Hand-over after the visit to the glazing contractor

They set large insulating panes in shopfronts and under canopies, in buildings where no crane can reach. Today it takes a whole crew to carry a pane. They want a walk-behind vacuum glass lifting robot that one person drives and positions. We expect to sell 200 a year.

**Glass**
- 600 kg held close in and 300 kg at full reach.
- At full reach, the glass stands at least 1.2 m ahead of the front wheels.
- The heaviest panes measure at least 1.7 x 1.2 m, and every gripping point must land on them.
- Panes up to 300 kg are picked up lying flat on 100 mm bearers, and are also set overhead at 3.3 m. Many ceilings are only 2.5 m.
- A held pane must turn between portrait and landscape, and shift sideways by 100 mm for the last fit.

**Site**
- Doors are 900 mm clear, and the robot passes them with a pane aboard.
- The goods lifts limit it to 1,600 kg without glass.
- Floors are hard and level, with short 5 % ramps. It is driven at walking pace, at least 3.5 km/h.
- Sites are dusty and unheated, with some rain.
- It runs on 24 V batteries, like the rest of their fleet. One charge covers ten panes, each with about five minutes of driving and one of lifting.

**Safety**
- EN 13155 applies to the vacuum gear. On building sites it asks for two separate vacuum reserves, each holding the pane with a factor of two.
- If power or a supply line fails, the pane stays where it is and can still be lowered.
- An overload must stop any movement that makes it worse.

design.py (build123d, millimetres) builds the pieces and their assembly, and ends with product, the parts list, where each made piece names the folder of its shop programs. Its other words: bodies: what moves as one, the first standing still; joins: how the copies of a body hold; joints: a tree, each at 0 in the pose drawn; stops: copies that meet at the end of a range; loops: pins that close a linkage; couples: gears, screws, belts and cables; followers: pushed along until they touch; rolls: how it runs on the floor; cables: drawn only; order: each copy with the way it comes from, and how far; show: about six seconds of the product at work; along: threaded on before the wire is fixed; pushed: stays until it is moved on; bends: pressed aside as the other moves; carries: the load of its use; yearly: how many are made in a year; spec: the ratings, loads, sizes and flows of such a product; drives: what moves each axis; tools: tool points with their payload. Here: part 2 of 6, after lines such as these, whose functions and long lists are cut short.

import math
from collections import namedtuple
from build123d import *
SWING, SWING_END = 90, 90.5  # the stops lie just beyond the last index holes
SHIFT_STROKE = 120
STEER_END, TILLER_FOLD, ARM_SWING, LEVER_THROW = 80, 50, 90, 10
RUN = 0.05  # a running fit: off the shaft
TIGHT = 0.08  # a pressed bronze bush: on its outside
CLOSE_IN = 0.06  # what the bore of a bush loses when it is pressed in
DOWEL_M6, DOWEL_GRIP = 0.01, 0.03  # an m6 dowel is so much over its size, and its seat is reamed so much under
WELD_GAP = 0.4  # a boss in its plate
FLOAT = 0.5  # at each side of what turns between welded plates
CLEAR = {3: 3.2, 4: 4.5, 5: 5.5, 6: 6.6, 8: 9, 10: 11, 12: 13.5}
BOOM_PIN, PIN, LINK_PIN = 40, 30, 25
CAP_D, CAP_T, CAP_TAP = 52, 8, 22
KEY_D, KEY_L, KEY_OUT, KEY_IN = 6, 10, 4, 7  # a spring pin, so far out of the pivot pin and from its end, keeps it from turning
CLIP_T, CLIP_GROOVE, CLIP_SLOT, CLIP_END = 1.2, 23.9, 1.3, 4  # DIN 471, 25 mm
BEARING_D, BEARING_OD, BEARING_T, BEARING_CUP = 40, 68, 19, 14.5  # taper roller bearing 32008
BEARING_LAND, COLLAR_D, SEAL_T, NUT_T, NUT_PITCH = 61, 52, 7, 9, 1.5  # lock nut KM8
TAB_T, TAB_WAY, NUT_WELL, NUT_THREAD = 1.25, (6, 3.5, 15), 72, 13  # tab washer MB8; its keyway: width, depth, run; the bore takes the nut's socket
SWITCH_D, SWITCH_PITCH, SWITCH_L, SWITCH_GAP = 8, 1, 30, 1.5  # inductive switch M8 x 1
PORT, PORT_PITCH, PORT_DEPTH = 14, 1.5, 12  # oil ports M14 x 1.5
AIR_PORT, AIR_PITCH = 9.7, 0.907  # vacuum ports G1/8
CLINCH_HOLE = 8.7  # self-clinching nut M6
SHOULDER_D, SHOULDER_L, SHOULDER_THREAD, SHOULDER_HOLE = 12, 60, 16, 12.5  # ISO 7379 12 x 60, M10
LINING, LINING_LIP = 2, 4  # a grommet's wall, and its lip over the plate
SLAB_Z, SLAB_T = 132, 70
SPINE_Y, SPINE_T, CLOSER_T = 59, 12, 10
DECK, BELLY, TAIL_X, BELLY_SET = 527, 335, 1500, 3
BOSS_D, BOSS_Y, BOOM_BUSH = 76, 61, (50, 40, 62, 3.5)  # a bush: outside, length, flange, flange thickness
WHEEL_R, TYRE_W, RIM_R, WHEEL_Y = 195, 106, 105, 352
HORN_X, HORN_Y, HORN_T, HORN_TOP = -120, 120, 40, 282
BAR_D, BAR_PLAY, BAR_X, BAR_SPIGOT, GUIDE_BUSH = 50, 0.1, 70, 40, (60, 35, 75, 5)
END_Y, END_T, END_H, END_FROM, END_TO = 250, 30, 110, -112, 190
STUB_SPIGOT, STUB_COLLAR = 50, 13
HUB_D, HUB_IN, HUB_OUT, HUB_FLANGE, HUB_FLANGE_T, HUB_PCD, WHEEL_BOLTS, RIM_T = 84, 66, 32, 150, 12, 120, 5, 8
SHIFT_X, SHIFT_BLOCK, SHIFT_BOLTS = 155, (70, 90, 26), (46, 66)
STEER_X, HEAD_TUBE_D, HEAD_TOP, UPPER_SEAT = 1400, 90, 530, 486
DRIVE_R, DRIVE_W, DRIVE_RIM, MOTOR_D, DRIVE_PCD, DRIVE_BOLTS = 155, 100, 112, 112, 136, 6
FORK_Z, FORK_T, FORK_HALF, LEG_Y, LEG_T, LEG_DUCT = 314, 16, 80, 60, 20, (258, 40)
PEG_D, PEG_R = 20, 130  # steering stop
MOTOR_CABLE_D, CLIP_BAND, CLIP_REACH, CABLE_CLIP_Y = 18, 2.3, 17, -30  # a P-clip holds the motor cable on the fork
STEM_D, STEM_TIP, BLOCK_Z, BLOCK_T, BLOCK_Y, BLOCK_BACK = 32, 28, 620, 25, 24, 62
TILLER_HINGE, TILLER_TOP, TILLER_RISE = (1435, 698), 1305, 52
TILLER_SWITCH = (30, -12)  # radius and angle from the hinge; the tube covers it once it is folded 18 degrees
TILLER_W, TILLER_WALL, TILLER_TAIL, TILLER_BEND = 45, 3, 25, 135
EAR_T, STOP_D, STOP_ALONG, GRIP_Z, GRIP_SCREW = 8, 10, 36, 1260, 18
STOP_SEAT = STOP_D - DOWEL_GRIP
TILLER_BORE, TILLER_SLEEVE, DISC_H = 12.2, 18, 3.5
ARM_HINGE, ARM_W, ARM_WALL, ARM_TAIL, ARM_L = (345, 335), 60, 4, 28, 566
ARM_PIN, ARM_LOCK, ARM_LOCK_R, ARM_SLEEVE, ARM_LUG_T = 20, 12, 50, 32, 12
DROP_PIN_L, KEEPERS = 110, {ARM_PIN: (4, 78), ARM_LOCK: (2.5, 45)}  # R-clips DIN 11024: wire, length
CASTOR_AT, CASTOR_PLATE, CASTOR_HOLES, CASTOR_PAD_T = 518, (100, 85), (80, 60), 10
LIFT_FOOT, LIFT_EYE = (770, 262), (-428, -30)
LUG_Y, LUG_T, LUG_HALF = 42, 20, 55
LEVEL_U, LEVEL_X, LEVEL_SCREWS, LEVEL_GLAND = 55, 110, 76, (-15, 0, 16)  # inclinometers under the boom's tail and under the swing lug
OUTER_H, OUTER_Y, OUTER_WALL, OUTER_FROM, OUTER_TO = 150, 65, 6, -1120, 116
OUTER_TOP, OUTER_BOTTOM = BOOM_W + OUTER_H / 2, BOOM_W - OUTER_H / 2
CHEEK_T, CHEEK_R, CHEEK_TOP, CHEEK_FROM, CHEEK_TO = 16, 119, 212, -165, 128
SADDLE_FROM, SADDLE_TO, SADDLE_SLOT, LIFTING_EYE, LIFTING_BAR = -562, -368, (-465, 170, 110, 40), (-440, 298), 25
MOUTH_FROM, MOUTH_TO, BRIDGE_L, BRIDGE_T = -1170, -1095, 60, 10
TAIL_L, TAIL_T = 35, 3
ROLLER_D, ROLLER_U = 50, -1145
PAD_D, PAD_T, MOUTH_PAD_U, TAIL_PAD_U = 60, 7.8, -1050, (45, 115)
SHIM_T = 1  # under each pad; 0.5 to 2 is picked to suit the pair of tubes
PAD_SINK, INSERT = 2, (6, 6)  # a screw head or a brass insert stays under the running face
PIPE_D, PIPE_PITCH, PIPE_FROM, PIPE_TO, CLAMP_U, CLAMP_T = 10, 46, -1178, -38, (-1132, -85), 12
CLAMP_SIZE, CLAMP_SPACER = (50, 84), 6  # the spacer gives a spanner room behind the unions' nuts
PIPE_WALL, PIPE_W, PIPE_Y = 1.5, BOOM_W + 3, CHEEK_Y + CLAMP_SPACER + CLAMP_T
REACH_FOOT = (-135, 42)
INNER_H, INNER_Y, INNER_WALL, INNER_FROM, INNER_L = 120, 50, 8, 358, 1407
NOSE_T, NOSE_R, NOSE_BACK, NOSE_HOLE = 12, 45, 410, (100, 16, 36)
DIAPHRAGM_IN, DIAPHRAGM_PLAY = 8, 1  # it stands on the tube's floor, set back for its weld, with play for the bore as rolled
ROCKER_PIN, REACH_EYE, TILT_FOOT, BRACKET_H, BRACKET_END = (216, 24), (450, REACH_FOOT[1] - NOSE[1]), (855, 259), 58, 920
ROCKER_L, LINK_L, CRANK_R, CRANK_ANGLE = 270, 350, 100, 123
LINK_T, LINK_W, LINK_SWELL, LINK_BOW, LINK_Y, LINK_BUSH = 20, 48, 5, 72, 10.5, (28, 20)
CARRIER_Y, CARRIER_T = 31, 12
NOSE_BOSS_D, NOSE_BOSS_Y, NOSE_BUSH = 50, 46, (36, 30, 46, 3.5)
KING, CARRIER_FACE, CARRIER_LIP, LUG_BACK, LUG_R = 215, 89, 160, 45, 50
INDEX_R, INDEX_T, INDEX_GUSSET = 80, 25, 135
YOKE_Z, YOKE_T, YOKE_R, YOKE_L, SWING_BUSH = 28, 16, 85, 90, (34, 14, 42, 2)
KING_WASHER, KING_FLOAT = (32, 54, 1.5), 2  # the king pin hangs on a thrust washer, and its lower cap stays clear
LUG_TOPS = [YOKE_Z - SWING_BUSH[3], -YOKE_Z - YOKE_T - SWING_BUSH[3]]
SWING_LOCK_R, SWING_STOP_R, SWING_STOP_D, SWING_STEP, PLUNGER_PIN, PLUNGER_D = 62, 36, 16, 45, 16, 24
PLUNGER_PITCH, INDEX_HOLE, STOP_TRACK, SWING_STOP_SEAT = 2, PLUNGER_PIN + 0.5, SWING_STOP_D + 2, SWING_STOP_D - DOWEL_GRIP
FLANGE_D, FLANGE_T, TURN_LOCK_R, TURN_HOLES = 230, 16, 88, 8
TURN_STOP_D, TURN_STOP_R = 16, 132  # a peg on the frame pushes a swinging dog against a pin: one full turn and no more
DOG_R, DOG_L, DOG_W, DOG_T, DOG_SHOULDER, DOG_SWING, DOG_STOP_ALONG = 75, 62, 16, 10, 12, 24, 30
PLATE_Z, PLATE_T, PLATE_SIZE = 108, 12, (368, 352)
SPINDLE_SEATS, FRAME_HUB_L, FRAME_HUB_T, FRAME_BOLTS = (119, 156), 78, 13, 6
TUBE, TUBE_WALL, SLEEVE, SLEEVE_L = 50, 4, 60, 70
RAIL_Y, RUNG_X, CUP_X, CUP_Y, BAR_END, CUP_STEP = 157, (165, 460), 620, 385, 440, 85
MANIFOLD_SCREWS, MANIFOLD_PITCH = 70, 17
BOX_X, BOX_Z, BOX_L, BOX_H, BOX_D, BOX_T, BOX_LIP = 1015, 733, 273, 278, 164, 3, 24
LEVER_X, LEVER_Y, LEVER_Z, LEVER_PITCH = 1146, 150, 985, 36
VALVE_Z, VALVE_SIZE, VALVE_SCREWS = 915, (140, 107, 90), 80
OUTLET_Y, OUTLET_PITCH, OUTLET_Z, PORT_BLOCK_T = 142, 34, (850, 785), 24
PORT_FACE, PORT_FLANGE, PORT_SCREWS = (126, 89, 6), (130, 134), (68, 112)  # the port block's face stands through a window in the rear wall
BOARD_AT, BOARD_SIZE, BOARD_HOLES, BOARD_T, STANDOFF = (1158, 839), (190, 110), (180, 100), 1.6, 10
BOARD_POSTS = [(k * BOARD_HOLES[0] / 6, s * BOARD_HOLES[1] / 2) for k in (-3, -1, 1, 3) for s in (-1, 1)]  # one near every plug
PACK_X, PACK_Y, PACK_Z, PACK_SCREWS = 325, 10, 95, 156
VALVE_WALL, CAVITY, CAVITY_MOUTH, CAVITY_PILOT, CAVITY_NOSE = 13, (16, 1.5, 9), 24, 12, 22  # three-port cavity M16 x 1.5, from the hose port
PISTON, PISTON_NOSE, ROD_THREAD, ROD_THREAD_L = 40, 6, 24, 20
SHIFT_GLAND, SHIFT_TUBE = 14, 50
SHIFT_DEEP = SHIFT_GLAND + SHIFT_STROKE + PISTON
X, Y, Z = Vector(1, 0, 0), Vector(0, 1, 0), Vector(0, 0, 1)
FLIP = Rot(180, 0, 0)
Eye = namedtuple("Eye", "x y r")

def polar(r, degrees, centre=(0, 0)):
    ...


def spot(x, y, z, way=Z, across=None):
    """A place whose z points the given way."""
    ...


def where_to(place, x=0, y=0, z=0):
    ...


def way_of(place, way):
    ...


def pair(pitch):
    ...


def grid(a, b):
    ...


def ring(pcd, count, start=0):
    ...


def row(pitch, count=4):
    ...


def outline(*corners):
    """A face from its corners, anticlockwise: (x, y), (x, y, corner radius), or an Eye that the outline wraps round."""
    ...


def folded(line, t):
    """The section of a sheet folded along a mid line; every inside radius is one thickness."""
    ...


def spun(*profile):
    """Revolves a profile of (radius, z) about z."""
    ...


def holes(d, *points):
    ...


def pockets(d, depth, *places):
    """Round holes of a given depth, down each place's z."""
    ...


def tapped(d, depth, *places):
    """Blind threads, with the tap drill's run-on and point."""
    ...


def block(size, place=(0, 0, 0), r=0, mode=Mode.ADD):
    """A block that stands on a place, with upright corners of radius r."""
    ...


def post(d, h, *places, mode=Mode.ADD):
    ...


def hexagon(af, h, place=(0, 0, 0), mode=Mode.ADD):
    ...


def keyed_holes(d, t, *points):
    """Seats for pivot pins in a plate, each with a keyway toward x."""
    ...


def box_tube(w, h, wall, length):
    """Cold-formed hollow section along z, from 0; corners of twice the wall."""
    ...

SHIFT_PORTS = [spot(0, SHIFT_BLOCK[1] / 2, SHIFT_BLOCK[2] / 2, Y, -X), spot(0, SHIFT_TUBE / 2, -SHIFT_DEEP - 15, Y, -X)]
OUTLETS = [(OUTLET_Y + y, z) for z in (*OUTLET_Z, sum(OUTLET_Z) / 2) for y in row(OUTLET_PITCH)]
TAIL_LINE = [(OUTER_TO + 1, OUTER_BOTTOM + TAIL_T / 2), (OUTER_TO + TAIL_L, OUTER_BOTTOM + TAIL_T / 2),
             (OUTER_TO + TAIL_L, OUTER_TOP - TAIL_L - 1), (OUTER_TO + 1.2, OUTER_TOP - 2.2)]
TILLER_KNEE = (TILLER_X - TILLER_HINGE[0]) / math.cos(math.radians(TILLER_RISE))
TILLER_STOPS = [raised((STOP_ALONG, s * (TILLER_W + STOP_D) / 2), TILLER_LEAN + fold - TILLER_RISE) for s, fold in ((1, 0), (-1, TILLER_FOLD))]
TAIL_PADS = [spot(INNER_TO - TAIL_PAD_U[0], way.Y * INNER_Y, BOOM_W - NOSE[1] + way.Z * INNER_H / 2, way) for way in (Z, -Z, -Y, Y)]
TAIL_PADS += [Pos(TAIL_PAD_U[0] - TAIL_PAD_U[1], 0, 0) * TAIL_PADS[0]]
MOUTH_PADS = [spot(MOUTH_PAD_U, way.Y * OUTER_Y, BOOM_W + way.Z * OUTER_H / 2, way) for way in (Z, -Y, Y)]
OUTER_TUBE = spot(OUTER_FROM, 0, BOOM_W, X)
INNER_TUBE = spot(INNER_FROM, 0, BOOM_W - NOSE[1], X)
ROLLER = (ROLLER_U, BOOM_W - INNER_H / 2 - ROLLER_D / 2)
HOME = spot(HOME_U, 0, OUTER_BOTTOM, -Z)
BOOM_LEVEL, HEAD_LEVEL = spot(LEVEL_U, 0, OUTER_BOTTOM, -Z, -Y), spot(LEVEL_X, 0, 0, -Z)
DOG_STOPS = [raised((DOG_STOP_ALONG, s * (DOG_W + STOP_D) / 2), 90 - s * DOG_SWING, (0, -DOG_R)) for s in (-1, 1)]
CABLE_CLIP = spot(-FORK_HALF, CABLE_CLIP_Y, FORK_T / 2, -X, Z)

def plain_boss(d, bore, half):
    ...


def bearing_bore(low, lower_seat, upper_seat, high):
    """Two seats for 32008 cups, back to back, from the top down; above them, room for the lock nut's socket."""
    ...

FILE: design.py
def flanged_bush(bore, d, length, flange, t):
    """The flange lies on z = 0, the sleeve under it."""
    r, b = (d + TIGHT) / 2, (bore + CLOSE_IN) / 2
    spun((b + 0.5, -length), (r - 0.5, -length), (r, 1.5 - length), (r, 0), (flange / 2, 0), (flange / 2, t), (b + 0.5, t), (b, t - 0.5), (b, 0.5 - length))


def make_boom_bush():
    with BuildPart() as bush:
        flanged_bush(BOOM_PIN, *BOOM_BUSH)
    return bush.part


def make_nose_bush():
    with BuildPart() as bush:
        flanged_bush(PIN, *NOSE_BUSH)
    return bush.part


# ======================================================================== Front axle

def make_guide_bar():
    r, spigot, half = (BAR_D - BAR_PLAY) / 2, (BAR_SPIGOT - RUN) / 2, END_Y + END_T - 1
    end = [(r, END_Y - 1), (r - 1, END_Y), (spigot, END_Y), (spigot, half - 1), (spigot - 1, half), (0, half)]
    with BuildPart() as bar:
        spun(*[(a, -b) for a, b in end[::-1]], *end)
        tapped(10, CAP_TAP, spot(0, 0, half), spot(0, 0, -half, -Z))
    return bar.part


def make_axle_plate():
    with BuildPart() as plate:
        block((END_TO - END_FROM, END_H, END_T), ((END_FROM + END_TO) / 2, 0, 0), 25)
        holes(BAR_SPIGOT, *pair(2 * BAR_X))
        holes(STUB_SPIGOT, (0, 0))
        holes(CLEAR[12], (SHIFT_X, 0))
    return plate.part


def journal(collar, far_seat):
    """A collar, seats for two 32008 cones and the M40 x 1.5 for their lock nut; returns the profile and where it ends."""
    r, end = BEARING_D / 2, far_seat + BEARING_T + NUT_THREAD
    return [(COLLAR_D / 2, collar), (r, collar), (r, end - 1.2), (r - 1.2, end)], end


def tab_way(end):
    """The keyway for the tab washer, from the end of a journal."""
    wide, deep, run = TAB_WAY
    return Solid.extrude(Plane((BEARING_D / 2 - deep, 0, end), Z, X) * outline(Eye(-run, 0, wide / 2), Eye(run, 0, wide / 2)), X * 2 * deep)


STUB_SEAT = WHEEL_Y - END_Y - END_T


def make_stub_axle():
    profile, end = journal(STUB_COLLAR, STUB_SEAT)
    r = (STUB_SPIGOT - RUN) / 2
    with BuildPart() as stub:
        spun((0, 4 - END_T), (r - 1, 4 - END_T), (r, 5 - END_T), (r, 0), (COLLAR_D / 2 + 4, 0), (COLLAR_D / 2 + 4, 4), (COLLAR_D / 2, 4), *profile, (0, end))
        add(tab_way(end), mode=Mode.SUBTRACT)
    return stub.part


def make_wheel_hub():
    r, flange = HUB_D / 2, HUB_FLANGE / 2
    with BuildPart() as hub:
        spun((r - 1, -HUB_IN), (r, 1 - HUB_IN), (r, -HUB_FLANGE_T), (flange, -HUB_FLANGE_T), (flange, 0), (r, 0), (r, HUB_OUT - 1), (r - 1, HUB_OUT),
             *bearing_bore(-HUB_IN, SEAL_T + BEARING_T - HUB_IN, 0, HUB_OUT))
        holes(12, *ring(HUB_PCD, WHEEL_BOLTS, 90))
    return hub.part


# ======================================================================== Steering

def make_fork_top():
    """Its two ears meet the steering stop."""
    ear = STEER_END + math.degrees(math.asin(PEG_D / 2 / PEG_R))
    leg, far = LEG_Y + LEG_T, 55
    def lobe(s, edge):
        return [polar(edge / math.sin(math.radians(ear)), 180 - s * ear), (*polar(PEG_R + 14, 180 - s * ear), 4), (16, s * (PEG_R + 13), 6), (22, s * edge)]
    with BuildPart() as top:
        extrude(outline((-FORK_HALF, -leg), *lobe(-1, leg), (FORK_HALF, -leg), (FORK_HALF, far, 25), *lobe(1, far)[::-1], (-FORK_HALF, far, 25)), FORK_T)
        holes(STUB_SPIGOT + WELD_GAP, (0, 0))
        tapped(6, 12, CABLE_CLIP)
    return top.part


def make_fork_leg():
    top = FORK_Z - DRIVE_R
    with BuildPart() as leg:
        extrude(outline((FORK_HALF, top), (-FORK_HALF, top), Eye(0, 0, FORK_HALF)), LEG_T)
        holes(MOTOR_D + 0.5, (0, 0))
        holes(LEG_DUCT[1], (0, LEG_DUCT[0] - DRIVE_R))
        holes(CLEAR[8], *ring(DRIVE_PCD, DRIVE_BOLTS))
    return leg.part


FORK_TOP = FORK_Z + FORK_T


def make_steering_shaft():
    profile, end = journal(BELLY + SEAL_T - FORK_TOP, UPPER_SEAT - FORK_TOP)
    r, tip, shoulder, top = (STUB_SPIGOT - RUN) / 2, (STEM_TIP - RUN) / 2, BLOCK_Z - FORK_TOP, BLOCK_Z + BLOCK_T + 3 - FORK_TOP
    with BuildPart() as shaft:
        spun((0, 3 - FORK_T), (r - 1, 3 - FORK_T), (r, 4 - FORK_T), (r, 0), (COLLAR_D / 2 + 4, 0), (COLLAR_D / 2 + 4, 3), (COLLAR_D / 2, 3), *profile,
             (STEM_D / 2, end), (STEM_D / 2, shoulder), (tip, shoulder), (tip, top - 1), (tip - 1, top), (0, top))
        add(tab_way(end), mode=Mode.SUBTRACT)
        holes(STOP_SEAT, spot(0, 0, shoulder + BLOCK_T / 2, Y))
    return shaft.part


def make_tiller_block():
    with BuildPart() as part:
        extrude(outline((-30, -BLOCK_Y, 14), (BLOCK_BACK, -BLOCK_Y), (BLOCK_BACK, BLOCK_Y), (-30, BLOCK_Y, 14)), BLOCK_T)
        holes(STEM_TIP, (0, 0))
        holes(STOP_SEAT, spot(0, 0, BLOCK_T / 2, Y))
    return part.part


def make_tiller_ear():
    """From the tiller's hinge."""
    foot, front, back = BLOCK_Z + 5 - TILLER_HINGE[1], STEER_X + 14 - TILLER_HINGE[0], STEER_X + BLOCK_BACK - 5 - TILLER_HINGE[0]
    with BuildPart() as ear:
        extrude(outline((front, foot), (back, foot), Eye(*TILLER_STOPS[1], 13), Eye(*TILLER_STOPS[0], 13), (front, 5, 30)), EAR_T)
        holes(TILLER_BORE, (0, 0))
        holes(STOP_SEAT, *TILLER_STOPS)
        holes(SWITCH_D, polar(*TILLER_SWITCH))
    return ear.part


def make_tiller_tube():
    """From its hinge, in x and z."""
    corner, turn = polar(TILLER_KNEE, TILLER_RISE), 90 - TILLER_RISE
    cut, top = TILLER_BEND * math.tan(math.radians(turn / 2)), TILLER_TOP - TILLER_HINGE[1]
    with BuildPart() as tube:
        with BuildLine(Plane.XZ) as path:
            low = Line(polar(-TILLER_TAIL, TILLER_RISE), polar(TILLER_KNEE - cut, TILLER_RISE))
            RadiusArc(polar(TILLER_KNEE - cut, TILLER_RISE), (corner[0], corner[1] + cut), -TILLER_BEND)
            Line((corner[0], corner[1] + cut), (corner[0], top))
        with BuildSketch(Plane((corner[0], 0, top), X, Z)):
            RectangleRounded(TILLER_W, TILLER_W, 2 * TILLER_WALL)
            RectangleRounded(TILLER_W - 2 * TILLER_WALL, TILLER_W - 2 * TILLER_WALL, TILLER_WALL, mode=Mode.SUBTRACT)
        sweep(path=path.line)
        holes(TILLER_SLEEVE + WELD_GAP, spot(0, 0, 0, Y))
        holes(CLEAR[6], spot(corner[0], 0, GRIP_Z + GRIP_SCREW - TILLER_HINGE[1], Y))
    return tube.part


def make_tiller_sleeve():
    """Takes the squeeze of the hinge bolt off the tube; its welds lie in the chamfers and are dressed flush."""
    r, bore, half, c = TILLER_SLEEVE / 2, TILLER_BORE / 2, TILLER_W / 2, 1.8
    with BuildPart() as sleeve:
        spun((bore + 0.3, -half), (r - c, -half), (r, c - half), (r, half - c), (r - c, half), (bore + 0.3, half), (bore, half - 0.3), (bore, 0.3 - half))
    return sleeve.part


def make_friction_washer():
    with BuildPart() as washer:
        post(32, BLOCK_Y - TILLER_W / 2)
        holes(12.5, (0, 0))
    return washer.part


# ======================================================================== Stabilisers

def make_stabiliser_arm():
    """Along z from its tail; its pins lie along y. To work, it is turned over on its hinge pin, castor down."""
    with BuildPart() as arm:
        box_tube(ARM_W, ARM_W, ARM_WALL, ARM_TAIL + ARM_L)
        holes(ARM_SLEEVE + WELD_GAP, spot(0, 0, ARM_TAIL, Y))
        holes(ARM_LOCK + 0.5, spot(0, 0, ARM_TAIL + ARM_LOCK_R, Y))
    return arm.part


def make_arm_sleeve():
    with BuildPart() as sleeve:
        plain_boss(ARM_SLEEVE, ARM_PIN + 0.3, SLAB_T / 2 - FLOAT)
    return sleeve.part


def make_arm_end():
    with BuildPart() as end:
        block((ARM_W - 2, ARM_W - 2, BOX_T), r=2 * ARM_WALL - 1)
    return end.part


def make_castor_pad():
    with BuildPart() as pad:
        block((*CASTOR_PLATE, CASTOR_PAD_T), r=8)
        holes(8, *grid(*CASTOR_HOLES))
    return pad.part


# ======================================================================== Outer boom

def make_outer_boom():
    with BuildPart() as tube:
        box_tube(2 * OUTER_Y, OUTER_H, OUTER_WALL, OUTER_TO - OUTER_FROM)
        pockets(CLEAR[5], OUTER_WALL, *[OUTER_TUBE.inverse() * p for p in MOUTH_PADS])
        pockets(SWITCH_D, OUTER_WALL, OUTER_TUBE.inverse() * HOME)
        pockets(6, OUTER_WALL, *on(OUTER_TUBE.inverse() * BOOM_LEVEL, pair(LEVEL_SCREWS)))
    return tube.part


def make_boom_cheek():
    with BuildPart() as cheek:
        extrude(outline((CHEEK_FROM, CHEEK_TOP, 20), (CHEEK_FROM, -22, 20), Eye(0, 0, CHEEK_R), (CHEEK_TO, CHEEK_TOP, 25)), CHEEK_T)
        keyed_holes(BOOM_PIN, CHEEK_T, (0, 0))
        keyed_holes(PIN, CHEEK_T, REACH_FOOT)
        holes(8, (CLAMP_U[1], PIPE_W))
    return cheek.part


def make_saddle_plate():
    """Takes the lift cylinder below the boom and the lifting bar above it; the slot is welded round."""
    with BuildPart() as plate:
        with BuildSketch():
            add(outline((SADDLE_FROM, OUTER_TOP - 5, 25), (SADDLE_FROM, OUTER_BOTTOM - 10, 30), Eye(*LIFT_EYE, 40), (SADDLE_TO, OUTER_BOTTOM - 5, 30),
                        (SADDLE_TO, OUTER_TOP - 5, 25), Eye(*LIFTING_EYE, 28)))
            with Locations(SADDLE_SLOT[:2]):
                SlotOverall(*SADDLE_SLOT[2:], mode=Mode.SUBTRACT)
        extrude(amount=CHEEK_T)
        keyed_holes(PIN, CHEEK_T, LIFT_EYE)
    return plate.part


def make_lifting_bar():
    with BuildPart() as bar:
        post(LIFTING_BAR, 2 * OUTER_Y)
    return bar.part


def make_mouth_cheek():
    top = OUTER_TOP + BRIDGE_T
    with BuildPart() as cheek:
        extrude(outline((MOUTH_FROM, top), Eye(*ROLLER, ROLLER_U - MOUTH_FROM), (MOUTH_TO, OUTER_BOTTOM + 5, 10), (MOUTH_TO, OUTER_TOP - 20, 10), (OUTER_FROM, top)), CHEEK_T)
        holes(LINK_PIN, ROLLER)
        holes(8, (CLAMP_U[0], PIPE_W))
    return cheek.part


def make_mouth_bridge():
    with BuildPart() as bridge:
        block((BRIDGE_L, 2 * OUTER_Y, BRIDGE_T))
    return bridge.part


def make_tail_cap():
    with BuildPart() as cap:
        extrude(folded(TAIL_LINE, TAIL_T), OUTER_Y - OUTER_WALL, both=True)
    return cap.part


def make_tail_cheek():
    with BuildPart() as cheek:
        extrude(outline((0, 0), (TAIL_L + 1, 0, 5), (TAIL_L + 1, OUTER_H - TAIL_L - 1, 5), (0, OUTER_H - 1)), OUTER_WALL)
    return cheek.part


def make_roller():
    r, half, seat, deep = ROLLER_D / 2, OUTER_Y - 0.5, LINK_BUSH[0] / 2, LINK_BUSH[1] + 1
    bore = [(seat + 0.5, half), (seat, half - 0.5), (seat, half - deep), (seat - 1, half - deep)]
    with BuildPart() as roller:
        spun((r - 1, -half), (r, 1 - half), (r, half - 1), (r - 1, half), *bore, *[(a, -b) for a, b in bore[::-1]])
    return roller.part


def make_mouth_pad():
    with BuildPart() as pad:
        spun((INSERT[0] / 2, 0), (PAD_D / 2, 0), (PAD_D / 2, PAD_T - 1.5), (PAD_D / 2 - 1.5, PAD_T), (INSERT[0] / 2, PAD_T))
    return pad.part


def make_tail_pad():
    sink, r, head = 6.72, CLEAR[6] / 2, PAD_T - PAD_SINK  # ISO 10642 M6, under the running face
    with BuildPart() as pad:
        spun((r, 0), (PAD_D / 2, 0), (PAD_D / 2, PAD_T - 1.5), (PAD_D / 2 - 1.5, PAD_T), (sink, PAD_T), (sink, head), (r, head - sink + r))
    return pad.part


def make_pad_shim():
    with BuildPart() as shim:
        post(PAD_D, SHIM_T)
        holes(CLEAR[6], (0, 0))
    return shim.part


def make_clamp_spacer():
    with BuildPart() as spacer:
        block((*CLAMP_SIZE, CLAMP_SPACER), r=4)
        holes(CLEAR[8], (0, 0))
    return spacer.part


def make_oil_pipe():
    with BuildPart() as pipe:
        post(PIPE_D, PIPE_TO - PIPE_FROM)
        holes(PIPE_D - 2 * PIPE_WALL, (0, 0))
    return pipe.part


# ======================================================================== Inner boom and tilt linkage

def make_inner_boom():
    with BuildPart() as tube:
        box_tube(2 * INNER_Y, INNER_H, INNER_WALL, INNER_L)
        pockets(6, INNER_WALL, *[INNER_TUBE.inverse() * p for p in TAIL_PADS])
    return tube.part


def make_boom_diaphragm():
    """Keeps the tube's front end square when a pane swung aside twists the nose."""
    with BuildPart() as diaphragm:
        block((2 * (INNER_Y - INNER_WALL) - DIAPHRAGM_PLAY, INNER_H - 2 * INNER_WALL - DIAPHRAGM_PLAY, NOSE_T), r=INNER_WALL + DIAPHRAGM_PLAY)
    return diaphragm.part


def make_nose_plate():
    """Its raised tail carries the tilt cylinder, and clears the outer boom when retracted."""
    low, high = TILT_FOOT[1] - BRACKET_H / 2, TILT_FOOT[1] + BRACKET_H / 2
    with BuildPart() as plate:
        extrude(outline(Eye(0, 0, NOSE_R), Eye(*REACH_EYE, 29), (NOSE_BACK, 40, 20), (NOSE_BACK, low, 28), (BRACKET_END, low, 8), (BRACKET_END, high, 8), (NOSE_BACK - 25, high, 40)), NOSE_T)
        keyed_holes(PIN, NOSE_T, (0, 0), ROCKER_PIN, REACH_EYE, TILT_FOOT)
        holes(NOSE_HOLE[2], NOSE_HOLE[:2])
    return plate.part


def make_nose_tie():
    """Closes the tails of the nose plates behind the tilt cylinder."""
    with BuildPart() as tie:
        block((2 * INNER_Y, BRACKET_H - NOSE_T, NOSE_T))
    return tie.part


def make_nose_boss():
    with BuildPart() as boss:
        plain_boss(NOSE_BOSS_D, NOSE_BUSH[0], NOSE_BOSS_Y)
        pockets(6, NOSE_BOSS_D / 2, spot(NOSE_BOSS_D / 2, 0, 0, X))  # greaseway
    return boss.part


def make_rocker_plate():
    with BuildPart() as plate:
        extrude(outline(Eye(0, 0, 37), Eye(ROCKER_L, 0, 25)), CARRIER_T)
        holes(NOSE_BOSS_D + WELD_GAP, (0, 0))
        holes(LINK_PIN, (ROCKER_L, 0))
    return plate.part


def make_curved_link():
    """Bowed, to pass round the tilt pin when the head looks down, and deepest at the middle; of plate that is quenched and tempered as sold."""
    with BuildPart() as link:
        with BuildSketch():
            for bow in (LINK_BOW - LINK_SWELL, LINK_BOW + LINK_SWELL):
                SlotArc(Edge.make_three_point_arc((0, 0), (LINK_L / 2, bow), (LINK_L, 0)), LINK_W)
        extrude(amount=LINK_T)
        holes(LINK_BUSH[0], (0, 0), (LINK_L, 0))
    return link.part


def make_link_spacer():
    with BuildPart() as spacer:
        plain_boss(36, LINK_PIN + 0.5, LINK_Y - FLOAT)
    return spacer.part


# ======================================================================== Carrier, yoke and frame

def make_carrier_plate():
    lip, bottom = LUG_TOPS[1], LUG_TOPS[1] - LUG_T - 12
    top, under = LUG_TOPS[0], LUG_TOPS[0] - INDEX_T
    gusset = [(-CARRIER_FACE, top, 2), (-INDEX_GUSSET, top), (-INDEX_GUSSET, under), (-CARRIER_FACE, under, 12)]  # flush with the index lug
    with BuildPart() as plate:
        extrude(outline(Eye(*polar(CRANK_R, CRANK_ANGLE), 28), (-CARRIER_FACE, 72, 25), *gusset, (-CARRIER_FACE, lip, 12), (-CARRIER_LIP, lip), (-CARRIER_LIP, bottom, 10),
                        (-35, bottom, 25), Eye(0, 0, 42)), CARRIER_T)
        holes(NOSE_BOSS_D + WELD_GAP, (0, 0))
        holes(LINK_PIN, polar(CRANK_R, CRANK_ANGLE))
    return plate.part


def swing_lug(r, t):
    """From the king pin, with its neck toward the tilt pin."""
    post(2 * r, t)
    block((KING - LUG_BACK, 2 * CARRIER_Y, t), ((KING - LUG_BACK) / 2, 0, 0))


def make_swing_lug():
    with BuildPart() as lug:
        swing_lug(LUG_R, LUG_T)
        keyed_holes(PIN, LUG_T, (0, 0))
        tapped(6, 10, *on(HEAD_LEVEL, pair(LEVEL_SCREWS)))
    return lug.part


def make_index_lug():
    play = math.degrees((STOP_TRACK - SWING_STOP_D) / 2 / SWING_STOP_R)
    with BuildPart() as lug:
        swing_lug(INDEX_R, INDEX_T)
        holes(PIN, (0, 0))
        holes(INDEX_HOLE, *[polar(SWING_LOCK_R, a) for a in row(SWING_STEP, 5)])
        with BuildSketch():  # the stop pin's track
            SlotArc(Edge.make_three_point_arc(*[polar(SWING_STOP_R, 180 + s * (SWING_END - play)) for s in (-1, 0, 1)]), STOP_TRACK)
        extrude(amount=INDEX_T, mode=Mode.SUBTRACT)
    return lug.part


def make_carrier_web():
    with BuildPart() as web:
        block((LUG_TOPS[0] - INDEX_T - LUG_TOPS[1], 2 * CARRIER_Y, CARRIER_T))
    return web.part


def yoke_plate():
    extrude(outline((-YOKE_L, YOKE_R), (-YOKE_L, -YOKE_R), Eye(0, 0, YOKE_R)), YOKE_T)
    holes(SWING_BUSH[0], (0, 0))


def make_lower_yoke():
    with BuildPart() as plate:
        yoke_plate()
    return plate.part


def make_upper_yoke():
    with BuildPart() as plate:
        yoke_plate()
        holes(PLUNGER_D, (SWING_LOCK_R, 0))
        holes(SWING_STOP_SEAT, (-SWING_STOP_R, 0))
    return plate.part


def make_yoke_flange():
    with BuildPart() as flange:
        post(FLANGE_D, FLANGE_T)
        holes(STUB_SPIGOT, (0, 0))
        holes(PLUNGER_D, (0, TURN_LOCK_R))
        holes(10, (0, -DOG_R))
        holes(STOP_SEAT, *DOG_STOPS)
    return flange.part

def make_stop_dog():
    with BuildPart() as dog:
        with BuildSketch():
            Circle(SHOULDER_D + 1)
            SlotCenterPoint((DOG_L / 2, 0), (DOG_L, 0), DOG_W)
        extrude(amount=DOG_T)
        holes(SHOULDER_D + 0.2, (0, 0))
    return dog.part


def make_rotation_stop():
    with BuildPart() as peg:
        post(TURN_STOP_D, PLATE_Z + PLATE_T - YOKE_L + DOG_T)
    return peg.part


FLANGE_FACE = YOKE_L + FLANGE_T


def make_spindle():
    profile, end = journal(SPINDLE_SEATS[0] - FLANGE_FACE, SPINDLE_SEATS[1] - FLANGE_FACE)
    r = (STUB_SPIGOT - RUN) / 2
    with BuildPart() as spindle:
        spun((0, 4 - FLANGE_T), (r - 1, 4 - FLANGE_T), (r, 5 - FLANGE_T), (r, 0), (COLLAR_D / 2 + 4, 0), (COLLAR_D / 2 + 4, 4), (COLLAR_D / 2, 4), *profile, (0, end))
        add(tab_way(end), mode=Mode.SUBTRACT)
    return spindle.part


def make_frame_hub():
    r, flange = (HUB_D - RUN) / 2, HUB_FLANGE / 2
    with BuildPart() as hub:
        spun((r - 1, 0), (r, 1), (r, PLATE_T), (flange, PLATE_T), (flange, PLATE_T + FRAME_HUB_T), (r, PLATE_T + FRAME_HUB_T), (r, FRAME_HUB_L - 1), (r - 1, FRAME_HUB_L),
             *bearing_bore(0, SPINDLE_SEATS[0] + BEARING_T - PLATE_Z, SPINDLE_SEATS[1] - PLATE_Z, FRAME_HUB_L))
        holes(CLEAR[12], *ring(HUB_PCD, FRAME_BOLTS, 30))
    return hub.part


def make_centre_plate():
    with BuildPart() as plate:
        block((*PLATE_SIZE, PLATE_T), r=15)
        holes(HUB_D, (0, 0))
        holes(12, *ring(HUB_PCD, FRAME_BOLTS, 30))
        holes(INDEX_HOLE, *ring(2 * TURN_LOCK_R, TURN_HOLES))
        holes(TURN_STOP_D + WELD_GAP, (0, TURN_STOP_R))
    return plate.part


def make_rail():
    with BuildPart() as rail:
        box_tube(TUBE, TUBE, TUBE_WALL, 2 * CUP_X - SLEEVE)
    return rail.part


def make_rung():
    with BuildPart() as rung:
        box_tube(TUBE, TUBE, TUBE_WALL, 2 * RAIL_Y - TUBE)
    return rung.part


def make_manifold_rung():
    with BuildPart() as rung:
        add(make_rung())
        pockets(4, TUBE_WALL, *[spot(0, TUBE / 2, RAIL_Y - TUBE / 2 + z, Y) for z, _ in pair(MANIFOLD_SCREWS)])
    return rung.part


def make_cup_stub():
    root = RAIL_Y + TUBE / 2
    with BuildPart() as stub:
        box_tube(TUBE, TUBE, TUBE_WALL, BAR_END - root)
        holes(SHOULDER_HOLE, *[spot(0, 0, y - root, X) for y in (CUP_Y, CUP_Y - CUP_STEP)])
    return stub.part


def make_bar_sleeve():
    with BuildPart() as sleeve:
        box_tube(SLEEVE, SLEEVE, TUBE_WALL, SLEEVE_L)
        holes(SHOULDER_HOLE, spot(0, 0, SLEEVE_L / 2, Y))  # a shoulder screw pins the crossbar
    return sleeve.part


def make_crossbar():
    with BuildPart() as bar:
        box_tube(TUBE, TUBE, TUBE_WALL, 2 * BAR_END)
        holes(SHOULDER_HOLE, *[spot(0, 0, BAR_END + s * y, X) for s in (-1, 1) for y in (CUP_Y, CUP_Y - CUP_STEP)])
        holes(SHOULDER_HOLE, *[spot(0, 0, BAR_END + s * RAIL_Y, Y) for s in (-1, 1)])
    return bar.part


def make_relay_board():
    with BuildPart() as board:
        block((*BOARD_SIZE, BOARD_T))
        holes(CLEAR[3], *BOARD_POSTS)
    return board.part


# ======================================================================== Bought: fasteners, bearings and fittings

KEY = {3: 2, 6: 5, 8: 6, 10: 8, 12: 10}
FLATS = {6: 10, 8: 13, 10: 16, 12: 18}


def shank(d, length):
    return [(0, -length), (0.4 * d, -length), (d / 2, 0.1 * d - length)]


def make_cap_screw(d, length):
    """ISO 4762."""
    with BuildPart() as screw:
        spun(*shank(d, length), (d / 2, 0), (0.75 * d, 0), (0.75 * d, 0.9 * d), (0.66 * d, d), (0, d))
        hexagon(KEY[d], 0.55 * d, (0, 0, 0.45 * d), Mode.SUBTRACT)
    return screw.part


def make_button_screw(d, length):
    """ISO 7380."""
    with BuildPart() as screw:
        spun(*shank(d, length), (d / 2, 0), (0.875 * d, 0), (0.875 * d, 0.1 * d), (0.68 * d, 0.38 * d), (0.38 * d, 0.55 * d), (0, 0.55 * d))
        hexagon(0.62 * d, 0.35 * d, (0, 0, 0.2 * d), Mode.SUBTRACT)
    return screw.part


def make_sunk_screw(d, length):
    """ISO 10642."""
    with BuildPart() as screw:
        spun(*shank(d, length), (d / 2, -0.62 * d), (1.12 * d, 0), (0, 0))
        hexagon(0.62 * d, 0.4 * d, (0, 0, -0.4 * d), Mode.SUBTRACT)
    return screw.part


def make_bolt(d, length):
    """ISO 4017."""
    with BuildPart() as bolt:
        spun(*shank(d, length), (d / 2, 0), (0, 0))
        hexagon(FLATS[d], 0.63 * d)
    return bolt.part


def make_nut(d):
    """ISO 7040."""
    with BuildPart() as nut:
        hexagon(FLATS[d], 0.85 * d)
        post(0.92 * FLATS[d], 1.15 * d)
        holes(d, (0, 0))
    return nut.part


def make_shoulder_screw(long):
    """ISO 7379; the shoulder's end lies on z = 0, and the thread under it."""
    r = SHOULDER_D / 2
    with BuildPart() as screw:
        spun(*shank(10, SHOULDER_THREAD), (5, 0), (r, 0), (r, long), (9, long), (9, long + 8), (8, long + 9), (0, long + 9))
        hexagon(6, 5, (0, 0, long + 4), Mode.SUBTRACT)
    return screw.part


def make_clinch_nut():
    with BuildPart() as nut:
        spun((3, -0.9), (CLINCH_HOLE / 2, -0.9), (CLINCH_HOLE / 2, 0), (5.5, 0), (5.5, 4), (3, 4))
    return nut.part


def make_disc_washer():
    """DIN 6796, pressed half flat."""
    with BuildPart() as washer:
        spun((6.5, DISC_H - 3), (13.5, 0), (14.5, 0), (14.5, 3), (7.5, DISC_H), (6.5, DISC_H))
    return washer.part


def make_grommet(hole, t):
    """For a round hole in a plate that lies between z = 0 and t."""
    r = hole / 2
    with BuildPart() as grommet:
        spun((r - LINING, -LINING, 1), (r + LINING_LIP, -LINING), (r + LINING_LIP, 0), (r, 0), (r, t), (r + LINING_LIP, t), (r + LINING_LIP, t + LINING), (r - LINING, t + LINING, 1))
    return grommet.part


def make_edge_trim(duct, t):
    """Channel strip, laid round an opening in a plate that lies between z = 0 and t."""
    wide, high, r = duct
    with BuildPart() as trim:
        block((wide, high, t), r=r)
        for z in (-LINING, t):
            block((wide + 2 * LINING_LIP, high + 2 * LINING_LIP, LINING), (0, 0, z), r + LINING_LIP)
        block((wide - 2 * LINING, high - 2 * LINING, t + 2 * LINING), (0, 0, -LINING), r - LINING, Mode.SUBTRACT)
    return trim.part


def make_dowel(length, d=STOP_D):
    """ISO 8734."""
    r = (d + DOWEL_M6) / 2
    with BuildPart() as dowel:
        spun((0, 0), (r - 1, 0), (r, 1), (r, length - 1), (r - 1, length), (0, length))
    return dowel.part


def keeper_z(d):
    """The cross hole of a drop pin, from under its head."""
    return -SLAB_T - 2 * ARM_LUG_T - 1.6 * KEEPERS[d][0]


def make_drop_pin(d):
    """Its pull ring lies folded down toward -x."""
    with BuildPart() as pin:
        spun(*shank(d, DROP_PIN_L), (d / 2, 0), (d / 2 + 5, 0), (d / 2 + 5, 4), (d / 2 + 4, 5), (5, 5), (5, 13), (4, 14), (0, 14))
        with Locations((-18, 0, 9)):
            Torus(18, 2, rotation=(0, 0, 180))
        holes(KEEPERS[d][0] + 0.5, spot(0, 0, keeper_z(d), X))
    return pin.part


def make_r_clip(d):
    """On a pin along z; the straight leg lies along x, and the loop toward -x."""
    wire, long = KEEPERS[d]
    grip, loop, bend, y = (d + wire) / 2 + 0.05, 2.4 * wire, 2 * wire, 3.2 * wire
    x = math.sqrt((grip + bend) ** 2 - y**2)
    back = -x - math.sqrt((bend + loop) ** 2 - (y - loop) ** 2)
    f, g, end = loop / (loop + bend), grip / (grip + bend), long + back - loop - wire / 2
    with BuildPart() as clip:
        with BuildLine() as path:
            leg = Line((end, 0), (back, 0))
            for point in ((back - f * (x + back), loop + f * (y - loop)), (-g * x, g * y), (g * x, g * y), (x + 0.77 * bend, y - 0.64 * bend)):
                leg = TangentArc(leg @ 1, point, tangent=leg % 1)
        with BuildSketch(Plane((end, 0, 0), z_dir=-X)):
            Circle(wire / 2)
        sweep(path=path.line)
    return clip.part


def make_pin_key():
    """ISO 8752."""
    with BuildPart() as key:
        post(KEY_D, KEY_L)
        holes(0.6 * KEY_D, (0, 0))
    return key.part


def make_cable_clip():
    """Its leg lies on z = 0, and the cable runs along y."""
    r = MOTOR_CABLE_D / 2 + CLIP_BAND
    with BuildPart() as clip:
        block((CLIP_REACH + 7, 15, CLIP_BAND), ((7 - CLIP_REACH) / 2, 0, 0))
        post(2 * r - 0.2, 15, spot(-CLIP_REACH, -7.5, r, Y))
        holes(MOTOR_CABLE_D, spot(-CLIP_REACH, 0, r, Y))
        holes(CLEAR[6], (0, 0))
    return clip.part


def make_circlip():
    with BuildPart() as clip:
        post(CLIP_GROOVE + 4.8, CLIP_T, (0, 0.6, 0))
        block((12.2, 6, CLIP_T), (0, -13, 0), 1)
        holes(CLIP_GROOVE, (0, 0))
        block((4.2, 10, CLIP_T), (0, -14, 0), mode=Mode.SUBTRACT)
        holes(2, (-4.1, -13.8), (4.1, -13.8))
    return clip.part


def make_wrapped_bush(bore, d, length):
    with BuildPart() as bush:
        post(d, length)
        holes(bore, (0, 0))
    return bush.part


def make_dry_bush(bore, d, length, flange, t):
    """Sold to its seat's size. The flange lies on z = 0, the sleeve under it."""
    with BuildPart() as bush:
        spun((bore / 2, -length), (d / 2 - 0.4, -length), (d / 2, 1 - length), (d / 2, 0), (flange / 2, 0), (flange / 2, t), (bore / 2 + 0.5, t), (bore / 2, t - 0.5))
    return bush.part


def make_king_washer():
    with BuildPart() as washer:
        post(*KING_WASHER[1:])
        holes(KING_WASHER[0], (0, 0))
    return washer.part


RACE = (28.25, 31.8)  # the cup's raceway radius at its back and at its face


def make_bearing_cup():
    with BuildPart() as cup:
        spun((RACE[0], 0), (BEARING_OD / 2, 0, 1), (BEARING_OD / 2, BEARING_CUP), (RACE[1], BEARING_CUP))
    return cup.part


def make_bearing_cone():
    """Inner ring, with its rollers and cage as one cone."""
    r, top = BEARING_D / 2, BEARING_T - 3
    slope = (RACE[1] - RACE[0]) / BEARING_CUP
    with BuildPart() as cone:
        spun((r, 0), (r + 3, 0), (r + 3, 2), (RACE[0] - 0.05 + 2 * slope, 2), (RACE[0] - 0.05 + top * slope, top), (r + 7.5, top), (r + 7.5, BEARING_T), (r, BEARING_T, 1))
    return cone.part


def make_lock_nut():
    with BuildPart() as nut:
        spun((BEARING_D / 2, 0), (25, 0), (29, 2.3), (29, NUT_T), (BEARING_D / 2, NUT_T))
        for a in range(0, 360, 90):
            block((5, 6, NUT_T), Rot(0, 0, a) * Pos(29, 0, 0), mode=Mode.SUBTRACT)
    return nut.part


def make_tab_washer():
    """Its inner tab lies in the journal's keyway, and one of its teeth is bent up into a slot of the nut."""
    wide, deep, _ = TAB_WAY
    with BuildPart() as washer:
        post(55, TAB_T)
        for k in range(1, 13):
            block((8, 5, TAB_T), Rot(0, 0, 360 * k / 13) * Pos(-27, 0, 0))
        holes(BEARING_D + 0.1, (0, 0))
        block((deep, wide - 0.2, TAB_T), ((BEARING_D - deep) / 2 + 1, 0, 0))
        block((TAB_T, 5, 6), (-27.3, 0, 0))
    return washer.part


def make_seal(bore, d=BEARING_OD):
    r = d / 2
    with BuildPart() as seal:
        spun((bore / 2, 1), (bore / 2 + 2, 1), (bore / 2 + 2, SEAL_T - 2), (r - 2, SEAL_T - 2), (r - 2, 0), (r, 0), (r, SEAL_T), (bore / 2 + 1, SEAL_T), (bore / 2, 3))
    return seal.part


CAP_SPRING = 0.12  # the grease cap's thin skirt is this much over the bore's nominal size


def make_hub_cap():
    r = (NUT_WELL + CAP_SPRING) / 2
    with BuildPart() as cap:
        spun((r - 1.5, -6), (r, -6), (r, 0), (r + 2, 0), (r + 2, 2), (r - 8, 4), (r - 12, 16, 4), (0, 16), (0, 14.5), (r - 13, 14.5, 3), (r - 9, 2.5), (r - 1.5, 1))
    return cap.part


def make_plunger_body():
    with BuildPart() as body:
        post(PLUNGER_D, YOKE_T, (0, 0, -YOKE_T))
        hexagon(27, 10)
        holes(PLUNGER_PIN + 0.06, (0, 0))
    return body.part


def make_plunger_knob():
    r, tip = PLUNGER_PIN / 2, -YOKE_T - PLUNGER_PIN
    with BuildPart() as knob:
        spun((0, tip), (r - 1, tip), (r, tip + 1), (r, 10), (11, 10), (11, 20, 5), (16.5, 28, 3), (16.5, 38, 6), (0, 40))
    return knob.part


def make_tube_plug():
    inside = TUBE - 2 * TUBE_WALL
    with BuildPart() as plug:
        block((TUBE, TUBE, 4), r=2 * TUBE_WALL)
        block((inside, inside, 17), (0, 0, -17), TUBE_WALL)
        block((inside - 5, inside - 5, 17), (0, 0, -17), 2, Mode.SUBTRACT)
    return plug.part


ELBOW_AXIS, ELBOW_L = 17, 62


def make_oil_elbow():
    """A banjo elbow with the hose's crimped ferrule along x."""
    with BuildPart() as elbow:
        post(PORT, PORT_DEPTH - 1, (0, 0, 1 - PORT_DEPTH))
        hexagon(19, 6)
        post(19, ELBOW_AXIS + 9)
        post(13, 30, spot(0, 0, ELBOW_AXIS, X))
        hexagon(17, 11, spot(14, 0, ELBOW_AXIS, X))
        post(19, ELBOW_L - 29, spot(29, 0, ELBOW_AXIS, X))
        pockets(6, ELBOW_AXIS + PORT_DEPTH, (0, 0, ELBOW_AXIS + 1))
        pockets(6, ELBOW_L, spot(ELBOW_L, 0, ELBOW_AXIS, X))
    return elbow.part


def make_holding_valve():
    """The load stands on its nose, the hose on its waist, and the pilot just under its thread."""
    d, _, long = CAVITY
    nose, waist, pilot = -CAVITY_MOUTH - 10, -CAVITY_MOUTH, CAVITY_PILOT - CAVITY_MOUTH
    with BuildPart() as valve:
        spun((0, nose), (6.45, nose), (6.45, waist - 4), (5, waist - 4), (5, waist + 4), (6.45, waist + 4), (6.45, pilot - 2), (5, pilot - 2), (5, -long), (d / 2, -long), (d / 2, 0), (0, 0))
        hexagon(19, 14)
        hexagon(13, 26)
        post(8, 34)
        post(5, 13, (0, 0, nose), mode=Mode.SUBTRACT)
        holes(4, spot(0, 0, waist, X))
    return valve.part


UNION_L, UNION_GRIP = 62, 14


def make_hose_union():
    """A cutting-ring nut on the pipe, and the hose's ferrule."""
    with BuildPart() as union:
        hexagon(19, 16, (0, 0, -UNION_GRIP))
        post(14, 20)
        post(19, UNION_L - UNION_GRIP - 14, (0, 0, 14))
        pockets(PIPE_D, UNION_GRIP, (0, 0, 0))
        holes(6, (0, 0))
    return union.part


def make_twin_clamp(size, d, pitch):
    """One half, parted at z = 0."""
    with BuildPart() as half:
        block((*size, CLAMP_T), r=4)
        holes(d, *[spot(0, y, 0, X) for y, _ in pair(pitch)])
        holes(CLEAR[8], (0, 0))
    return half.part


AIR_AXIS, AIR_L = 14, 24


def make_air_elbow(rise=0):
    axis = AIR_AXIS + rise
    with BuildPart() as elbow:
        post(AIR_PORT, 7, (0, 0, -7))
        hexagon(14, 6)
        post(14, axis + 7)
        post(14.5, AIR_L, spot(0, 0, axis, X))
        pockets(5, axis + 8, (0, 0, axis + 1))
        pockets(5, AIR_L, spot(AIR_L, 0, axis, X))
    return elbow.part


def make_grease_nipple():
    with BuildPart() as nipple:
        spun((0, -5.5), (2.4, -5.5), (3, -4.9), (3, 3), (2.45, 4.4), (2.45, 5.8), (3.25, 6.8), (3.25, 7.9), (1.6, 10.5), (0, 10.5))
        hexagon(7, 3)
    return nipple.part


def make_flow_valve():
    """Sets the speed of one cylinder."""
    with BuildPart() as valve:
        post(PORT, PORT_DEPTH - 1, (0, 0, 1 - PORT_DEPTH))
        hexagon(17, 8)
        spun((0, 8), (5, 8), (5, 48), (11, 48, 2), (11, 66, 4), (0, 66))
    return valve.part


def make_insert():
    with BuildPart() as insert:
        post(*INSERT, (0, 0, -INSERT[1]))
        holes(5, (0, 0))
    return insert.part


def make_standoff():
    with BuildPart() as standoff:
        post(4.2, STANDOFF)
        holes(3, (0, 0))
    return standoff.part


# ======================================================================== Bought: hydraulics

def ram_eye(ram, x, width, bore):
    post(ram.eye, width, spot(x, -width / 2, 0, Y))
    holes(bore, spot(x, 0, 0, Y))


def run(d, a, b, mode=Mode.SUBTRACT):
    """A drilling, or a pipe, from point to point."""
    post(d, (b - a).length, Location(Plane(a, z_dir=b - a)), mode=mode)


def chamber(ram, point):
    """Just inside the bore, at the nearer end."""
    x = ram.base + PISTON_NOSE / 2 + (ram.stroke + PISTON - PISTON_NOSE) * (point.X > ram.long / 2)
    return X * x + Vector(0, point.Y, point.Z).normalized() * (ram.bore / 2 - 3)


def make_barrel(ram, ports, valves):
    """Base pin along y at the origin; the rod leaves along x.

    Each valve's block is welded on, and the oil of its hose reaches the piston through the cartridge only. A pipe along the barrel
    brings the other side's pressure to the pilot
    """
    drillings = [(5, where_to(port, z=1 - PORT_DEPTH), chamber(ram, port.position)) for port in ports[:2 - len(valves)]]
    with BuildPart() as barrel:
        post(ram.tube, ram.long - 32, spot(32, 0, 0, X))
        post(ram.tube + 4, 30, spot(ram.long - 30, 0, 0, X))  # screwed gland
        post(40, 30, spot(4, 0, 0, X))
        for port in ports[:2 - len(valves)]:
            post(24, 20, port * Pos(0, 0, -20))
        ram_eye(ram, 0, ram.foot_w, ram.foot_bore)
        for seat, port, other, turn in zip(valves[::-1], ports[::-1], valves[:-1] + valves[1:] or [None], (1, -1)):
            centre, out = seat.position, way_of(seat, X)
            aside = (centre - where_to(port, z=-VALVE_WALL)).normalized()
            angle = math.atan2(centre.dot(aside), centre.dot(out)) + turn * 19 / (ram.tube / 2 + 9)
            lane = (out * math.cos(angle) + aside * math.sin(angle)) * (ram.tube / 2 + 2.5)
            low, high, wide = centre.dot(out) - 28, port.position.dot(out), centre.dot(aside) + 12
            face = Face(Wire.make_polygon([X * where_to(seat, z=CAVITY_MOUTH).X + out * a + aside * b for a, b in ((low, -13), (high, -13), (high, wide), (low, wide))]))
            add(Solid.extrude(face, way_of(seat, -Z) * (CAVITY_MOUTH + CAVITY_NOSE + 12)))
            pilot, source = where_to(seat, z=CAVITY_PILOT), other.position if other else chamber(ram, lane + X * ram.long)
            near, far = lane + X * pilot.X, lane + X * source.X
            run(6, near, far, Mode.ADD)
            if not other:
                run(14, source, far + lane.normalized() * 5, Mode.ADD)
            drillings += [(3, near, far), (3.5, near + (near - pilot).normalized() * 2, pilot), (3.5, far + (far - source).normalized() * 2, source),
                          (5, where_to(port, z=-PORT_DEPTH + 0.5), centre), (6, centre, where_to(seat, z=-CAVITY_NOSE - 3)), (5, where_to(seat, z=-CAVITY_NOSE), chamber(ram, centre))]
        pockets(PORT, PORT_DEPTH, *ports)
        pockets(CAVITY[0], CAVITY[2] + 1, *lifted(valves, CAVITY_MOUTH))
        pockets(13, CAVITY_MOUTH + 10, *lifted(valves, CAVITY_MOUTH))
        post(ram.bore, ram.stroke + PISTON, spot(ram.base, 0, 0, X), mode=Mode.SUBTRACT)
        post(ram.rod + 0.1, ram.long, spot(ram.base, 0, 0, X), mode=Mode.SUBTRACT)
        for drilling in drillings:
            run(*drilling)
    return barrel.part


def make_rod(ram):
    """As it lies in the closed cylinder; the piston's noses leave the ports open at each end of the stroke."""
    with BuildPart() as rod:
        post(ram.bore - 0.1, PISTON - 2 * PISTON_NOSE, spot(ram.base + PISTON_NOSE, 0, 0, X))
        post(ram.rod + 6, PISTON, spot(ram.base, 0, 0, X))
        post(ram.rod, ram.closed - ram.base - 50, spot(ram.base, 0, 0, X))
        post(ROD_THREAD, ROD_THREAD_L, spot(ram.closed - 50, 0, 0, X))
    return rod.part


def make_rod_eye(ram):
    with BuildPart() as eye:
        post(ram.rod + 6, ROD_THREAD_L + 4, spot(ram.closed - 50, 0, 0, X))
        block((min(ram.rod, ram.eye_w), ram.rod - 2, 25), spot(ram.closed - 30, 0, 0, X))
        ram_eye(ram, ram.closed, ram.eye_w, ram.eye_bore)
        pockets(ROD_THREAD, ROD_THREAD_L + 2, spot(ram.closed - 50, 0, 0, -X))
    return eye.part


SHIFT_ROD = END_Y - HORN_Y - HORN_T


def make_shift_barrel():
    """Its front block lies on z = 0; the rod leaves along z."""
    with BuildPart() as barrel:
        block(SHIFT_BLOCK, r=6)
        post(SHIFT_TUBE, SHIFT_DEEP + 30, (0, 0, -SHIFT_DEEP - 30))
        pockets(40, SHIFT_STROKE + PISTON, (0, 0, -SHIFT_GLAND))
        pockets(25.1, SHIFT_DEEP, (0, 0, SHIFT_BLOCK[2]))
        pockets(PORT, PORT_DEPTH, *SHIFT_PORTS)
        holes(CLEAR[10], *grid(*SHIFT_BOLTS))
        pockets(17, 11, *[(*p, SHIFT_BLOCK[2]) for p in grid(*SHIFT_BOLTS)])
    return barrel.part


def make_shift_rod():
    tail = -SHIFT_GLAND - SHIFT_STROKE / 2 - PISTON
    with BuildPart() as rod:
        post(39.9, PISTON, (0, 0, tail))
        post(25, SHIFT_ROD - tail, (0, 0, tail))
        pockets(12, 26, (0, 0, SHIFT_ROD))
    return rod.part


PACK_PORTS = [(x, 0, PACK_Z + 87) for x in (-38, 38)]
PACK_POSTS = [(x, 195, PACK_Z + 77) for x in (-20, 20)]


def make_power_pack():
    """It lies along y: tank, pump block with its foot, motor."""
    with BuildPart() as pack:
        post(176, 250, spot(0, -30, PACK_Z, -Y))
        fillet(pack.edges().filter_by(GeomType.CIRCLE), 12)
        post(40, 35, (0, -225, PACK_Z + 80))  # filler and breather
        block((PACK_SCREWS + 26, 56, 12), r=6)
        block((120, 60, PACK_Z + 53), (0, 0, 12), 4)
        hexagon(22, 30, (0, 0, PACK_Z + 65))  # relief valve
        for port in PACK_PORTS:
            hexagon(19, 22, Pos(port) * FLIP)
        post(125, 190, spot(0, 30, PACK_Z, Y))
        post(108, 215, spot(0, 30, PACK_Z, Y))
        post(10, 22, *[Pos(p) * FLIP for p in PACK_POSTS])
        holes(CLEAR[10], *pair(PACK_SCREWS))
    return pack.part


WORK_PORTS = [(-24, 14), (24, 34)]  # of each spool: height, and how far its pipe stands off the face


def make_valve_block():
    """Its back lies on z = 0, and y is up."""
    long, deep, high = VALVE_SIZE
    pivot = LEVER_Y - SPINE_Y - BOX_T
    with BuildPart() as valve:
        block((long, high, deep), r=5)
        for x in row(LEVER_PITCH):
            post(26, 20, spot(x, -high / 2, pivot, -Y))  # spring caps
            block((28, 40, 34), (x, high / 2 + 18, pivot - 17))
            block((12.4, 34, 36), (x, high / 2 + 22, pivot - 18), mode=Mode.SUBTRACT)
            post(8, 28, spot(x - 14, LEVER_Z - VALVE_Z, pivot, X))
            for y, out in WORK_PORTS:
                post(17, out + 9, (x, y, deep))  # banjo fittings
        holes(CLEAR[8], *pair(VALVE_SCREWS))
    return valve.part


LEVER_L = 105


def make_lever():
    """Its pivot lies along x."""
    with BuildPart() as lever:
        post(20, 12, spot(-6, 0, 0, X))
        post(10, LEVER_L + 12)
        holes(8.1, spot(0, 0, 0, X))
    return lever.part


def make_lever_knob():
    with BuildPart() as knob:
        spun((0, 14), (5, 14), (5, 0), (7.5, 0), (12, 34, 8), (0, 38))
    return knob.part


PORT_PLACES = [Pos(y - OUTLET_Y, z - sum(OUTLET_Z) / 2, BOX_T) for y, z in OUTLETS]


def make_port_block():
    """Its flange lies on z = 0, behind the valve box's rear wall; the fittings seal on its own raised face."""
    with BuildPart() as ports:
        block((*PORT_FLANGE, PORT_BLOCK_T), (0, 0, -PORT_BLOCK_T), 3)
        block((*PORT_FACE[:2], BOX_T), r=PORT_FACE[2])
        pockets(PORT, PORT_DEPTH, *PORT_PLACES)
        holes(5, *PORT_PLACES[:8])
        pockets(6, 12, *grid(*PORT_SCREWS))
    return ports.part
